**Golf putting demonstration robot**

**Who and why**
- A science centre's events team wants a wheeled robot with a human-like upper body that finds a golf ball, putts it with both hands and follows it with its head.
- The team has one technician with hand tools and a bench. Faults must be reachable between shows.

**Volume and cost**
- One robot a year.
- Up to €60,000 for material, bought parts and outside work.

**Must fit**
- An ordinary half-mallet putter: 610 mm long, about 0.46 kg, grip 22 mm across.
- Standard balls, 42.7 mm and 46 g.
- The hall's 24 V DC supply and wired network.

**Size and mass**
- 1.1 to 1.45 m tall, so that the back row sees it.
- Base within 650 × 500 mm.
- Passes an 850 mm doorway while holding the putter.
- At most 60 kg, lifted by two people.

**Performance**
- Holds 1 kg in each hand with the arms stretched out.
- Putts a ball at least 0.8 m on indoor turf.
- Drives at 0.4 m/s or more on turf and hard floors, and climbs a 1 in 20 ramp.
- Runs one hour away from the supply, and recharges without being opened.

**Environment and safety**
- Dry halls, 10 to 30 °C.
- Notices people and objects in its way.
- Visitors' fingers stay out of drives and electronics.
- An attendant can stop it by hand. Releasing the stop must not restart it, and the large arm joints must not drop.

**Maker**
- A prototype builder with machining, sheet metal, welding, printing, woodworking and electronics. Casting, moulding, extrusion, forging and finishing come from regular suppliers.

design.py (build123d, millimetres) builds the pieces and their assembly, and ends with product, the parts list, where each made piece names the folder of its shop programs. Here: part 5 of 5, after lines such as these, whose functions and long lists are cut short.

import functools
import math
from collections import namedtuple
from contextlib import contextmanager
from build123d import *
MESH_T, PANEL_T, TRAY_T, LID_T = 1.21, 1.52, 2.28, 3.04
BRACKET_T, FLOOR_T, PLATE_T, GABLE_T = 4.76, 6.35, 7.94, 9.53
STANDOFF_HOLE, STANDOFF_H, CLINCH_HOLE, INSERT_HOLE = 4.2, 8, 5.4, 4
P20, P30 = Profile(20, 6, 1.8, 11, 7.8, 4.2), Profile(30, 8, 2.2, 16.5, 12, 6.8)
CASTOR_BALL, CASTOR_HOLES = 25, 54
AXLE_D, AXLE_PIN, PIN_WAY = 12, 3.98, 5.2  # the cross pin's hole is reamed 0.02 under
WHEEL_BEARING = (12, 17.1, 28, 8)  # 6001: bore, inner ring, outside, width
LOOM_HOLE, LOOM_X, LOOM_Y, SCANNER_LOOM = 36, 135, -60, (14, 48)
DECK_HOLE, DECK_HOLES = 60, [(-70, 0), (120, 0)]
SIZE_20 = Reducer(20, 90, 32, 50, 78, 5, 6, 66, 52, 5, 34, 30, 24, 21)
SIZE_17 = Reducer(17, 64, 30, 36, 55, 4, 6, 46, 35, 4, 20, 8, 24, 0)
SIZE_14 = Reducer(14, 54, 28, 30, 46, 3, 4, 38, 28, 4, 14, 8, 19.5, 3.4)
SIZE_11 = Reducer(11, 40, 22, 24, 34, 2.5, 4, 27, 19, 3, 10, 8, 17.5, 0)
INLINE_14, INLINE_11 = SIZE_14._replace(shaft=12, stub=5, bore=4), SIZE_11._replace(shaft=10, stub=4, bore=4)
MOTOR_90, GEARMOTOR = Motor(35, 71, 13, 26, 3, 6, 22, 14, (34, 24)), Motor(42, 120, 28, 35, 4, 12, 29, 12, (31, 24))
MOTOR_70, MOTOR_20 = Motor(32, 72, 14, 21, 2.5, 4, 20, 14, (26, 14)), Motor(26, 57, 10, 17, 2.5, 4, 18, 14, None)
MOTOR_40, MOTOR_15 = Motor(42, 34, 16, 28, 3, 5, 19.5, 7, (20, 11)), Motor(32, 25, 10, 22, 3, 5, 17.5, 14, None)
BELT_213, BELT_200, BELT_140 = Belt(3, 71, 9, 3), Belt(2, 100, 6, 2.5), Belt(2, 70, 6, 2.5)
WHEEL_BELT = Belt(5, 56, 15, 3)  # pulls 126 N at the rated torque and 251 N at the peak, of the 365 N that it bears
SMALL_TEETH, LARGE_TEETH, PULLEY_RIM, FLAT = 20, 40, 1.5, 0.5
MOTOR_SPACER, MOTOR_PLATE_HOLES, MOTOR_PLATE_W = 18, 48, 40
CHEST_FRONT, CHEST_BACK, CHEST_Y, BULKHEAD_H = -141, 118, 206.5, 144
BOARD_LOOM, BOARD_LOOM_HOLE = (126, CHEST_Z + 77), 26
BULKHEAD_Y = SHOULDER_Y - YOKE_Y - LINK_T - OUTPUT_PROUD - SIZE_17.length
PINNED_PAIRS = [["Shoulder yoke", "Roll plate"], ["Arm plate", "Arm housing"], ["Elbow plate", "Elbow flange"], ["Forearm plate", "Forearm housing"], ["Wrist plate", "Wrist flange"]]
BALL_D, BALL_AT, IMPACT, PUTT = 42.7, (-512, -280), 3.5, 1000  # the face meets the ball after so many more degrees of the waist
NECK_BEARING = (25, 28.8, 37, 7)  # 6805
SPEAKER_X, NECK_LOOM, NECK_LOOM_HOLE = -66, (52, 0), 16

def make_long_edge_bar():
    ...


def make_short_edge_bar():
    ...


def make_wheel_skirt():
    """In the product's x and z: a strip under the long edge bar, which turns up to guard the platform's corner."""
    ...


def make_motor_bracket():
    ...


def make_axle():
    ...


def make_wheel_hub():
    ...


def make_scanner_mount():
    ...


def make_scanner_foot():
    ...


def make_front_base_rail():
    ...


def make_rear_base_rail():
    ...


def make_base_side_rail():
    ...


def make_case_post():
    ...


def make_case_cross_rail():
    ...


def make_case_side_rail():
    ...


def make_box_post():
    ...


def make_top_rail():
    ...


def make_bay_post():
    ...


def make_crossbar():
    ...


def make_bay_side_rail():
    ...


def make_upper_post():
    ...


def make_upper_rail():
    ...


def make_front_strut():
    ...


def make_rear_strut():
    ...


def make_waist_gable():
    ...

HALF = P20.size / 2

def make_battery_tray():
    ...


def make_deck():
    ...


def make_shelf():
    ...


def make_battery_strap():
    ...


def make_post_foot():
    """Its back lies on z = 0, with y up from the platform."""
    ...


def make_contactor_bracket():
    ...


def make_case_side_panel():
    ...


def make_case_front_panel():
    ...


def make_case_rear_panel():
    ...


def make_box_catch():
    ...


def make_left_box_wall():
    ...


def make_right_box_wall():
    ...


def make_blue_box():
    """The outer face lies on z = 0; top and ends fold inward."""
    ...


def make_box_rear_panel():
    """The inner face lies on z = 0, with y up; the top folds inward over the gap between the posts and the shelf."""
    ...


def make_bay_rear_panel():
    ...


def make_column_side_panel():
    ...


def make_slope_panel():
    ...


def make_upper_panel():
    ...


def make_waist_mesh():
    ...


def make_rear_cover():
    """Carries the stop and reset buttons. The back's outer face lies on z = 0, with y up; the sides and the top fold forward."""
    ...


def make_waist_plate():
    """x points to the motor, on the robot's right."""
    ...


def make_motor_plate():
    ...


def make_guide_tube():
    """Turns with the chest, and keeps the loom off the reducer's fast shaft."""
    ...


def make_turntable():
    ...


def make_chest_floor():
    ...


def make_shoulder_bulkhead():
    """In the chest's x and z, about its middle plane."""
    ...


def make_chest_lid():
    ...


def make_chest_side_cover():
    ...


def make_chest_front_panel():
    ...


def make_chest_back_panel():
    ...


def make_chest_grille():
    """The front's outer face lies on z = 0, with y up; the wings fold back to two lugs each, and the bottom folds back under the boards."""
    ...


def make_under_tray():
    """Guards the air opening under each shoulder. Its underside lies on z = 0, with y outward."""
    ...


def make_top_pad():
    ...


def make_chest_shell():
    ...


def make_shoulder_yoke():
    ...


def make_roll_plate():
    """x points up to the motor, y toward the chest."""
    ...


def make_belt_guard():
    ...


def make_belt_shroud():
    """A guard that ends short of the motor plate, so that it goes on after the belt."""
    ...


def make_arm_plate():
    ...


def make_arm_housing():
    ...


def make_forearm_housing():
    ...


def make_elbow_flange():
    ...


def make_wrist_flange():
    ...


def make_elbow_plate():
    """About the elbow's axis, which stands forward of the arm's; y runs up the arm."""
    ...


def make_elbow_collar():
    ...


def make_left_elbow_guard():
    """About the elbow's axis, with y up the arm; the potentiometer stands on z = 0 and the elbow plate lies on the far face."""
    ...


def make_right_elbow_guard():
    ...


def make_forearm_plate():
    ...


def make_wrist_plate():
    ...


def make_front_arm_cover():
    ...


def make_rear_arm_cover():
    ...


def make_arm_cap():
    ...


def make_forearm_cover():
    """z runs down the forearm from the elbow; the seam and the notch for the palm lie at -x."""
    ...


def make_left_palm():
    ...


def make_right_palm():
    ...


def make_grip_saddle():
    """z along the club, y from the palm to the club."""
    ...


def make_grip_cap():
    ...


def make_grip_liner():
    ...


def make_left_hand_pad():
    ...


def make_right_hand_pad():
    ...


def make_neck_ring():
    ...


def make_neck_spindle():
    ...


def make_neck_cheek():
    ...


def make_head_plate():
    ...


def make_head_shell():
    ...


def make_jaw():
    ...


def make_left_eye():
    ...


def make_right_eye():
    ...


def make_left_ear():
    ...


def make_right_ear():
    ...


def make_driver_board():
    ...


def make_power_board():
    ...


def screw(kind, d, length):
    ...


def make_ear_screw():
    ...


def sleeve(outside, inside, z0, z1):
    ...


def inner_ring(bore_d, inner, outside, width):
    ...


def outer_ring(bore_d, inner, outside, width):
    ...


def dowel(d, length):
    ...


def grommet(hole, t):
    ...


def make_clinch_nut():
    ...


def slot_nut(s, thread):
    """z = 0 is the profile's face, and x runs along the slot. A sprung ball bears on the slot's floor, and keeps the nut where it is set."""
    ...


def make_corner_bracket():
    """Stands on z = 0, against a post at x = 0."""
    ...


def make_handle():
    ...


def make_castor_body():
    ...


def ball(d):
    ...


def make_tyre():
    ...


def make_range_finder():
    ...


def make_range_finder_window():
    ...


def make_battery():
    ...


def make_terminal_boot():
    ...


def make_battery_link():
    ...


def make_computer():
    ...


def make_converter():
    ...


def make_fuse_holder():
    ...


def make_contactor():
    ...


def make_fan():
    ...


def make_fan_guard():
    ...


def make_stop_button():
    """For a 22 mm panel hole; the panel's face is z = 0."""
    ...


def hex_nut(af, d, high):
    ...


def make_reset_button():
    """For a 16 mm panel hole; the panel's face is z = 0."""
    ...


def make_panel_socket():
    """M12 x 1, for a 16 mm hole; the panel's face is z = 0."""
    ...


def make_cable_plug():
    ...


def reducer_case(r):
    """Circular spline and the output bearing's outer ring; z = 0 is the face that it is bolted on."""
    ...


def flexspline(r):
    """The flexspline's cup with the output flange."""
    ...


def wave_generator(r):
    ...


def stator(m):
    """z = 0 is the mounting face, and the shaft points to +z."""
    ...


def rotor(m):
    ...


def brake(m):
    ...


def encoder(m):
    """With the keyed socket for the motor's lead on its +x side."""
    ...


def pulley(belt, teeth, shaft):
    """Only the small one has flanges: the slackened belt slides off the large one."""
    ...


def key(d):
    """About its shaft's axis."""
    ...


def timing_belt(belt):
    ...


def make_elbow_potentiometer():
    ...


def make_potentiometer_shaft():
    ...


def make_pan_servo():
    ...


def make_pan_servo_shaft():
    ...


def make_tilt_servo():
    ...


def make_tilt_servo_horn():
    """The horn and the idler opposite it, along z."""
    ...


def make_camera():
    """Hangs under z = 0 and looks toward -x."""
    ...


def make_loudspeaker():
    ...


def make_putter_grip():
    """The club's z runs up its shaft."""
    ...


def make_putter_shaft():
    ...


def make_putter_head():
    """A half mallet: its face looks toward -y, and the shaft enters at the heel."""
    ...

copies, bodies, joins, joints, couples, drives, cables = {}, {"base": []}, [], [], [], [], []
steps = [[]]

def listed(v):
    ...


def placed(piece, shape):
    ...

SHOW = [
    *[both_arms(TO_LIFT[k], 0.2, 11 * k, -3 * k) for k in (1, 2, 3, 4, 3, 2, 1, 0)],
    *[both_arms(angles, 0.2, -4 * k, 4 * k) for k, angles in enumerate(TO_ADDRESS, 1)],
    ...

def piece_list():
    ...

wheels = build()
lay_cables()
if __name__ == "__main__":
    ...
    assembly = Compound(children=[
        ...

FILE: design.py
        *placed("Wheel bearing outer ring", outer_ring(*WHEEL_BEARING)),  # Wheel bearing outer ring
        *placed("Wheel bearing inner ring", inner_ring(*WHEEL_BEARING)),  # Wheel bearing inner ring
        *placed("Outer bearing spacer", sleeve(27.9, 24, 0, 15)),  # Outer bearing spacer
        *placed("Inner bearing spacer", sleeve(16, 12.1, 0, 15)),  # Inner bearing spacer
        *placed("Button screw M4x8", screw("Button", 4, 8)),  # Button screw M4x8
        *placed("Axle", make_axle()),  # Axle
        *placed("Wheel hub", make_wheel_hub()),  # Wheel hub
        *placed("Dowel 4x24", dowel(4, 24)),  # Dowel 4x24
        *placed("Tyre", make_tyre()),  # Tyre
        *placed("Pulley spacer", sleeve(16, 12.1, 0, 7)),  # Pulley spacer
        *placed("Key 4x14", key(AXLE_D)),  # Key 4x14
        *placed("Keyed pulley 5M 40T bore 12", pulley(WHEEL_BELT, LARGE_TEETH, 12)),  # Keyed pulley 5M 40T bore 12
        *placed("Set screw M3x6", screw("Set", 3, 6)),  # Set screw M3x6
        *placed("Button screw M5x16", screw("Button", 5, 16)),  # Button screw M5x16
        *placed("Motor bracket", make_motor_bracket()),  # Motor bracket
        *placed("Wheel motor", stator(GEARMOTOR)),  # Wheel motor
        *placed("Wheel rotor", rotor(GEARMOTOR)),  # Wheel rotor
        *placed("Wheel encoder", encoder(GEARMOTOR)),  # Wheel encoder
        *placed("Wheel brake", brake(GEARMOTOR)),  # Wheel brake
        *placed("Button screw M3x14", screw("Button", 3, 14)),  # Button screw M3x14
        *placed("Keyed pulley 5M 20T bore 12", pulley(WHEEL_BELT, SMALL_TEETH, 12)),  # Keyed pulley 5M 20T bore 12
        *placed("Set screw M3x3", screw("Set", 3, 3)),  # Set screw M3x3
        *placed("Belt 280x15", timing_belt(WHEEL_BELT)),  # Belt 280x15
        *placed("Castor body", make_castor_body()),  # Castor body
        *placed("Castor ball", ball(CASTOR_BALL)),  # Castor ball
        *placed("Nose castor body", make_castor_body()),  # Nose castor body
        *placed("Nose castor ball", ball(CASTOR_BALL)),  # Nose castor ball
        *placed("Button screw M5x10", screw("Button", 5, 10)),  # Button screw M5x10
        *placed("Short edge bar", make_short_edge_bar()),  # Short edge bar
        *placed("Button screw M4x10", screw("Button", 4, 10)),  # Button screw M4x10
        *placed("Long edge bar", make_long_edge_bar()),  # Long edge bar
        *placed("Wheel skirt", make_wheel_skirt()),  # Wheel skirt
        *placed("Scanner foot", make_scanner_foot()),  # Scanner foot
        *placed("Scanner mount", make_scanner_mount()),  # Scanner mount
        *placed("Range finder", make_range_finder()),  # Range finder
        *placed("Range finder window", make_range_finder_window()),  # Range finder window
        *placed("Cap screw M4x16", screw("Cap", 4, 16)),  # Cap screw M4x16
        *placed("Front base rail", make_front_base_rail()),  # Front base rail
        *placed("Slot nut M5", slot_nut(P30, 5)),  # Slot nut M5
        *placed("Rear base rail", make_rear_base_rail()),  # Rear base rail
        *placed("Base side rail", make_base_side_rail()),  # Base side rail
        *placed("Battery tray", make_battery_tray()),  # Battery tray
        *placed("Clinch nut", make_clinch_nut()),  # Clinch nut
        *placed("Case post", make_case_post()),  # Case post
        *placed("Slot nut M4", slot_nut(P20, 4)),  # Slot nut M4
        *placed("Cap screw M5x50", screw("Cap", 5, 50)),  # Cap screw M5x50
        *placed("Corner bracket", make_corner_bracket()),  # Corner bracket
        *placed("Post foot", make_post_foot()),  # Post foot
        *placed("Case side rail", make_case_side_rail()),  # Case side rail
        *placed("Handle", make_handle()),  # Handle
        *placed("Button screw M5x30", screw("Button", 5, 30)),  # Button screw M5x30
        *placed("Battery", make_battery()),  # Battery
        *placed("Battery strap", make_battery_strap()),  # Battery strap
        *placed("Battery link", make_battery_link()),  # Battery link
        *placed("Terminal boot", make_terminal_boot()),  # Terminal boot
        *placed("Case front panel", make_case_front_panel()),  # Case front panel
        *placed("Small grommet", grommet(SCANNER_LOOM[0], PANEL_T)),  # Small grommet
        *placed("Case rear panel", make_case_rear_panel()),  # Case rear panel
        *placed("Panel socket", make_panel_socket()),  # Panel socket
        *placed("Socket nut", hex_nut(24, 16, 8)),  # Socket nut
        *placed("Cable plug", make_cable_plug()),  # Cable plug
        *placed("Button screw M5x35", screw("Button", 5, 35)),  # Button screw M5x35
        *placed("Button screw M4x6", screw("Button", 4, 6)),  # Button screw M4x6
        *placed("Case cross rail", make_case_cross_rail()),  # Case cross rail
        *placed("Deck", make_deck()),  # Deck
        *placed("Deck grommet", grommet(DECK_HOLE, TRAY_T)),  # Deck grommet
        *placed("Box post", make_box_post()),  # Box post
        *placed("Case side panel", make_case_side_panel()),  # Case side panel
        *placed("Box catch", make_box_catch()),  # Box catch
        *placed("Left box wall", make_left_box_wall()),  # Left box wall
        *placed("Wall grommet", grommet(LOOM_HOLE, PANEL_T)),  # Wall grommet
        *placed("Standoff", sleeve(STANDOFF_HOLE, 3, 0, STANDOFF_H)),  # Standoff
        *placed("Driver board", make_driver_board()),  # Driver board
        *placed("Button screw M3x6", screw("Button", 3, 6)),  # Button screw M3x6
        *placed("Power board", make_power_board()),  # Power board
        *placed("Right box wall", make_right_box_wall()),  # Right box wall
        *placed("Converter 12 V", make_converter()),  # Converter 12 V
        *placed("Converter 5 V", make_converter()),  # Converter 5 V
        *placed("Contactor bracket", make_contactor_bracket()),  # Contactor bracket
        *placed("Contactor", make_contactor()),  # Contactor
        *placed("Fuse holder", make_fuse_holder()),  # Fuse holder
        *placed("Charger", make_converter()),  # Charger
        *placed("Top rail", make_top_rail()),  # Top rail
        *placed("Shelf", make_shelf()),  # Shelf
        *placed("Shelf grommet", grommet(LOOM_HOLE, TRAY_T)),  # Shelf grommet
        *placed("Computer", make_computer()),  # Computer
        *placed("Bay post", make_bay_post()),  # Bay post
        *placed("Bay side rail", make_bay_side_rail()),  # Bay side rail
        *placed("Upper post", make_upper_post()),  # Upper post
        *placed("Upper rail", make_upper_rail()),  # Upper rail
        *placed("Bay rear panel", make_bay_rear_panel()),  # Bay rear panel
        *placed("Fan", make_fan()),  # Fan
        *placed("Fan guard", make_fan_guard()),  # Fan guard
        *placed("Crossbar", make_crossbar()),  # Crossbar
        *placed("Waist gable", make_waist_gable()),  # Waist gable
        *placed("Front strut", make_front_strut()),  # Front strut
        *placed("Rear strut", make_rear_strut()),  # Rear strut
        *placed("Column side panel", make_column_side_panel()),  # Column side panel
        *placed("Waist plate", make_waist_plate()),  # Waist plate
        *placed("Waist reducer case", reducer_case(SIZE_20)),  # Waist reducer case
        *placed("Waist flexspline", flexspline(SIZE_20)),  # Waist flexspline
        *placed("Waist wave generator", wave_generator(SIZE_20)),  # Waist wave generator
        *placed("Cap screw M5x30", screw("Cap", 5, 30)),  # Cap screw M5x30
        *placed("Dowel 3x20", dowel(3, 20)),  # Dowel 3x20
        *placed("Pulley 3M 40T bore 30", pulley(BELT_213, LARGE_TEETH, 30)),  # Pulley 3M 40T bore 30
        *placed("Belt shroud", make_belt_shroud()),  # Belt shroud
        *placed("Button screw M3x25", screw("Button", 3, 25)),  # Button screw M3x25
        *placed("Motor spacer", sleeve(11, 5.3, 0, MOTOR_SPACER)),  # Motor spacer
        *placed("Motor plate", make_motor_plate()),  # Motor plate
        *placed("Large motor", stator(MOTOR_90)),  # Large motor
        *placed("Large rotor", rotor(MOTOR_90)),  # Large rotor
        *placed("Large encoder", encoder(MOTOR_90)),  # Large encoder
        *placed("Large brake", brake(MOTOR_90)),  # Large brake
        *placed("Button screw M3x10", screw("Button", 3, 10)),  # Button screw M3x10
        *placed("Pulley 3M 20T bore 6", pulley(BELT_213, SMALL_TEETH, 6)),  # Pulley 3M 20T bore 6
        *placed("Set screw M3x5", screw("Set", 3, 5)),  # Set screw M3x5
        *placed("Belt 213x9", timing_belt(BELT_213)),  # Belt 213x9
        *placed("Button screw M4x16", screw("Button", 4, 16)),  # Button screw M4x16
        *placed("Slope panel", make_slope_panel()),  # Slope panel
        *placed("Panel spacer", sleeve(8, 4.3, 0, HALF - GABLE_T / 2)),  # Panel spacer
        *placed("Upper panel", make_upper_panel()),  # Upper panel
        *placed("Waist mesh", make_waist_mesh()),  # Waist mesh
        *placed("Rear cover", make_rear_cover()),  # Rear cover
        *placed("Stop button", make_stop_button()),  # Stop button
        *placed("Stop button nut", hex_nut(27, 22, 6)),  # Stop button nut
        *placed("Reset button", make_reset_button()),  # Reset button
        *placed("Reset button nut", hex_nut(20, 16, 4)),  # Reset button nut
        *placed("Blue box", make_blue_box()),  # Blue box
        *placed("Box rear panel", make_box_rear_panel()),  # Box rear panel
        *placed("Guide tube", make_guide_tube()),  # Guide tube
        *placed("Turntable", make_turntable()),  # Turntable
        *placed("Chest floor", make_chest_floor()),  # Chest floor
        *placed("Cap screw M5x25", screw("Cap", 5, 25)),  # Cap screw M5x25
        *placed("Shoulder bulkhead", make_shoulder_bulkhead()),  # Shoulder bulkhead
        *placed("Shoulder reducer case", reducer_case(SIZE_17)),  # Shoulder reducer case
        *placed("Shoulder flexspline", flexspline(SIZE_17)),  # Shoulder flexspline
        *placed("Shoulder wave generator", wave_generator(SIZE_17)),  # Shoulder wave generator
        *placed("Cap screw M4x30", screw("Cap", 4, 30)),  # Cap screw M4x30
        *placed("Dowel 3x12", dowel(3, 12)),  # Dowel 3x12
        *placed("Pulley 3M 40T bore 8", pulley(BELT_213, LARGE_TEETH, 8)),  # Pulley 3M 40T bore 8
        *placed("Button screw M4x14", screw("Button", 4, 14)),  # Button screw M4x14
        *placed("Under tray", make_under_tray()),  # Under tray
        *placed("Cover spacer", sleeve(7, 3.2, 0, CHEST_Y - BULKHEAD_Y)),  # Cover spacer
        *placed("Chest side cover", make_chest_side_cover()),  # Chest side cover
        *placed("Chest grommet", grommet(BOARD_LOOM_HOLE, PANEL_T)),  # Chest grommet
        *placed("Button screw M3x35", screw("Button", 3, 35)),  # Button screw M3x35
        *placed("Chest lid", make_chest_lid()),  # Chest lid
        *placed("Neck grommet", grommet(NECK_LOOM_HOLE, LID_T)),  # Neck grommet
        *placed("Neck ring", make_neck_ring()),  # Neck ring
        *placed("Pan servo", make_pan_servo()),  # Pan servo
        *placed("Pan servo shaft", make_pan_servo_shaft()),  # Pan servo shaft
        *placed("Cap screw M3x12", screw("Cap", 3, 12)),  # Cap screw M3x12
        *placed("Neck bearing outer ring", outer_ring(*NECK_BEARING)),  # Neck bearing outer ring
        *placed("Neck bearing inner ring", inner_ring(*NECK_BEARING)),  # Neck bearing inner ring
        *placed("Button screw M4x12", screw("Button", 4, 12)),  # Button screw M4x12
        *placed("Top pad", make_top_pad()),  # Top pad
        *placed("Chest back panel", make_chest_back_panel()),  # Chest back panel
        *placed("Chest front panel", make_chest_front_panel()),  # Chest front panel
        *placed("Chest grille", make_chest_grille()),  # Chest grille
        *placed("Chest shell", make_chest_shell()),  # Chest shell
        *placed("Insert", sleeve(INSERT_HOLE, 3, -4, 0)),  # Insert
        *placed("Neck spindle", make_neck_spindle()),  # Neck spindle
        *placed("Neck cheek", make_neck_cheek()),  # Neck cheek
        *placed("Tilt servo", make_tilt_servo()),  # Tilt servo
        *placed("Tilt servo horn", make_tilt_servo_horn()),  # Tilt servo horn
        *placed("Button screw M3x8", screw("Button", 3, 8)),  # Button screw M3x8
        *placed("Head plate", make_head_plate()),  # Head plate
        *placed("Camera", make_camera()),  # Camera
        *placed("Loudspeaker", make_loudspeaker()),  # Loudspeaker
        *placed("Head shell", make_head_shell()),  # Head shell
        *placed("Left eye", make_left_eye()),  # Left eye
        *placed("Left ear", make_left_ear()),  # Left ear
        *placed("Ear screw", make_ear_screw()),  # Ear screw
        *placed("Right eye", make_right_eye()),  # Right eye
        *placed("Right ear", make_right_ear()),  # Right ear
        *placed("Jaw", make_jaw()),  # Jaw
        *placed("Set screw M4x16", screw("Set", 4, 16)),  # Set screw M4x16
        *placed("Shoulder yoke", make_shoulder_yoke()),  # Shoulder yoke
        *placed("Roll plate", make_roll_plate()),  # Roll plate
        *placed("Belt guard", make_belt_guard()),  # Belt guard
        *placed("Arm plate", make_arm_plate()),  # Arm plate
        *placed("Arm housing", make_arm_housing()),  # Arm housing
        *placed("Arm twist motor", stator(MOTOR_70)),  # Arm twist motor
        *placed("Arm twist rotor", rotor(MOTOR_70)),  # Arm twist rotor
        *placed("Arm twist encoder", encoder(MOTOR_70)),  # Arm twist encoder
        *placed("Arm twist brake", brake(MOTOR_70)),  # Arm twist brake
        *placed("Cap screw M2.5x10", screw("Cap", 2.5, 10)),  # Cap screw M2.5x10
        *placed("Arm twist reducer case", reducer_case(INLINE_14)),  # Arm twist reducer case
        *placed("Arm twist flexspline", flexspline(INLINE_14)),  # Arm twist flexspline
        *placed("Arm twist wave generator", wave_generator(INLINE_14)),  # Arm twist wave generator
        *placed("Cap screw M3x30", screw("Cap", 3, 30)),  # Cap screw M3x30
        *placed("Elbow plate", make_elbow_plate()),  # Elbow plate
        *placed("Elbow flange", make_elbow_flange()),  # Elbow flange
        *placed("Cap screw M4x12", screw("Cap", 4, 12)),  # Cap screw M4x12
        *placed("Elbow collar", make_elbow_collar()),  # Elbow collar
        *placed("Button screw M3x16", screw("Button", 3, 16)),  # Button screw M3x16
        *placed("Elbow reducer case", reducer_case(SIZE_14)),  # Elbow reducer case
        *placed("Elbow flexspline", flexspline(SIZE_14)),  # Elbow flexspline
        *placed("Elbow wave generator", wave_generator(SIZE_14)),  # Elbow wave generator
        *placed("Pulley 2M 40T bore 8", pulley(BELT_200, LARGE_TEETH, 8)),  # Pulley 2M 40T bore 8
        *placed("Elbow motor", stator(MOTOR_40)),  # Elbow motor
        *placed("Elbow rotor", rotor(MOTOR_40)),  # Elbow rotor
        *placed("Elbow encoder", encoder(MOTOR_40)),  # Elbow encoder
        *placed("Elbow brake", brake(MOTOR_40)),  # Elbow brake
        *placed("Pulley 2M 20T bore 5", pulley(BELT_200, SMALL_TEETH, 5)),  # Pulley 2M 20T bore 5
        *placed("Belt 200x6", timing_belt(BELT_200)),  # Belt 200x6
        *placed("Left elbow guard", make_left_elbow_guard()),  # Left elbow guard
        *placed("Right elbow guard", make_right_elbow_guard()),  # Right elbow guard
        *placed("Elbow potentiometer", make_elbow_potentiometer()),  # Elbow potentiometer
        *placed("Potentiometer shaft", make_potentiometer_shaft()),  # Potentiometer shaft
        *placed("Button screw M3x20", screw("Button", 3, 20)),  # Button screw M3x20
        *placed("Forearm plate", make_forearm_plate()),  # Forearm plate
        *placed("Forearm housing", make_forearm_housing()),  # Forearm housing
        *placed("Forearm twist motor", stator(MOTOR_20)),  # Forearm twist motor
        *placed("Forearm twist rotor", rotor(MOTOR_20)),  # Forearm twist rotor
        *placed("Forearm twist encoder", encoder(MOTOR_20)),  # Forearm twist encoder
        *placed("Forearm twist reducer case", reducer_case(INLINE_11)),  # Forearm twist reducer case
        *placed("Forearm twist flexspline", flexspline(INLINE_11)),  # Forearm twist flexspline
        *placed("Forearm twist wave generator", wave_generator(INLINE_11)),  # Forearm twist wave generator
        *placed("Cap screw M2.5x20", screw("Cap", 2.5, 20)),  # Cap screw M2.5x20
        *placed("Wrist plate", make_wrist_plate()),  # Wrist plate
        *placed("Wrist flange", make_wrist_flange()),  # Wrist flange
        *placed("Wrist reducer case", reducer_case(SIZE_11)),  # Wrist reducer case
        *placed("Wrist flexspline", flexspline(SIZE_11)),  # Wrist flexspline
        *placed("Wrist wave generator", wave_generator(SIZE_11)),  # Wrist wave generator
        *placed("Wrist motor", stator(MOTOR_15)),  # Wrist motor
        *placed("Wrist rotor", rotor(MOTOR_15)),  # Wrist rotor
        *placed("Wrist encoder", encoder(MOTOR_15)),  # Wrist encoder
        *placed("Button screw M3x12", screw("Button", 3, 12)),  # Button screw M3x12
        *placed("Belt 140x6", timing_belt(BELT_140)),  # Belt 140x6
        *placed("Forearm cover", make_forearm_cover()),  # Forearm cover
        *placed("Left palm", make_left_palm()),  # Left palm

        *placed("Grip saddle", make_grip_saddle()),  # Grip saddle
        *placed("Grip liner", make_grip_liner()),  # Grip liner
        *placed("Rear arm cover", make_rear_arm_cover()),  # Rear arm cover
        *placed("Front arm cover", make_front_arm_cover()),  # Front arm cover
        *placed("Arm cap", make_arm_cap()),  # Arm cap
        *placed("Right palm", make_right_palm()),  # Right palm
        *placed("Putter grip", make_putter_grip()),  # Putter grip
        *placed("Putter shaft", make_putter_shaft()),  # Putter shaft
        *placed("Putter head", make_putter_head()),  # Putter head
        *placed("Grip cap", make_grip_cap()),  # Grip cap
        *placed("Left hand pad", make_left_hand_pad()),  # Left hand pad
        *placed("Right hand pad", make_right_hand_pad()),  # Right hand pad
        *placed("Golf ball", ball(BALL_D)),  # Golf ball
    ])

    product = {
        "name": "CANDY-05 golf-putting robot",
        "yearly": 1,
        "pieces": piece_list(),
        "bodies": bodies,
        "joins": joins,
        "tolerances": {"together": PINNED_PAIRS},
        "joints": joints,
        "couples": couples,
        "drives": drives,
        "rolls": {"along": [-1, 0, 0], "wheels": wheels},
        "tools": [{"on": f"Grip saddle-{k}", "at": listed(place.position), "payload_kg": 1} for k, place in enumerate(copies["Grip saddle"], 1)],
        "beside": ["Golf ball-1"],
        # Rails
        #   24 V battery, 15 Ah: two strings of two batteries, each with a 25 A fuse in its link > main switch with 40 A fuse > power board; 6 mm2
        #     Plus is the front post of the right string and the rear post of the left one.
        #   Charge: 24 V supply on the trailing cable > M12 socket > charger, 27.6 V 4 A, which blocks reverse current > battery side of the main switch; 1.5 mm2.
        #     With the main switch off, the batteries charge and all else is dead.
        #   24 V motor bus, 30 A: power board > contactor > 15 A fuses for the base, the left arm and the right arm (red and black cores of 1.5 mm2), and 3 A for the neck servos (0.5 mm2)
        #   24 V logic, 2 A: power board > the grey bus cables, looped through the computer's two sockets; each driver board makes 3.3 V of it
        #     for its controller, encoders and potentiometer. Their five cores: 24 V, ground, CAN high, CAN low, RUN. The base's board and the tilt servo end the bus.
        #   12 V, 8 A: converter > computer, which feeds the fan, the cameras and the loudspeaker.  5 V, 6 A: converter > range finder
        # Drivers: three bridges of 10 A on each board. They cut at 6.5 A, and the controller holds each motor to its own peak current.
        #   One cable carries each motor's leads, its brake and its encoder; the motor cores are 0.75 mm2 for 6 A, 0.34 for the elbow's 3.5 A and 0.25 for 2 A.
        #   board in the left blue box: left wheel, right wheel, waist, each with its brake
        #   lower boards behind the grille: shoulder pitch, arm twist and elbow, each with its brake, and the elbow's potentiometer
        #   upper boards behind the grille: shoulder roll with its brake, forearm twist, wrist
        #   neck pan and tilt: drivers and absolute encoders in the servos, on the bus after the right lower board
        #   Every axis knows its angle at switch-on: the elbows by their potentiometers, the waist and the other arm axes by multi-turn absolute encoders.
        # Stop: the button's two contacts feed the power board's relay, which holds itself by one pole and gives RUN by the other. RUN feeds the contactor's coil,
        #   lets the brakes be lifted, and goes to every controller and to the computer. Pressed, the button drops the relay: the spring brakes close at once,
        #   and the motor bus is cut, the neck's too. Forearm twists and wrists have no brake: the club ties the two hands together, and their gears bear what is left.
        #   Releasing the button starts nothing. The reset button picks the relay up again, and the controllers, which also read the bus voltage and
        #   the bridges' fault line, keep the bridges asleep until the computer gives new set points.
        "cables": cables,
        "order": steps[0],
        "show": SHOW,
        "spec": {"grams": 48000, "volts": 24},
    }
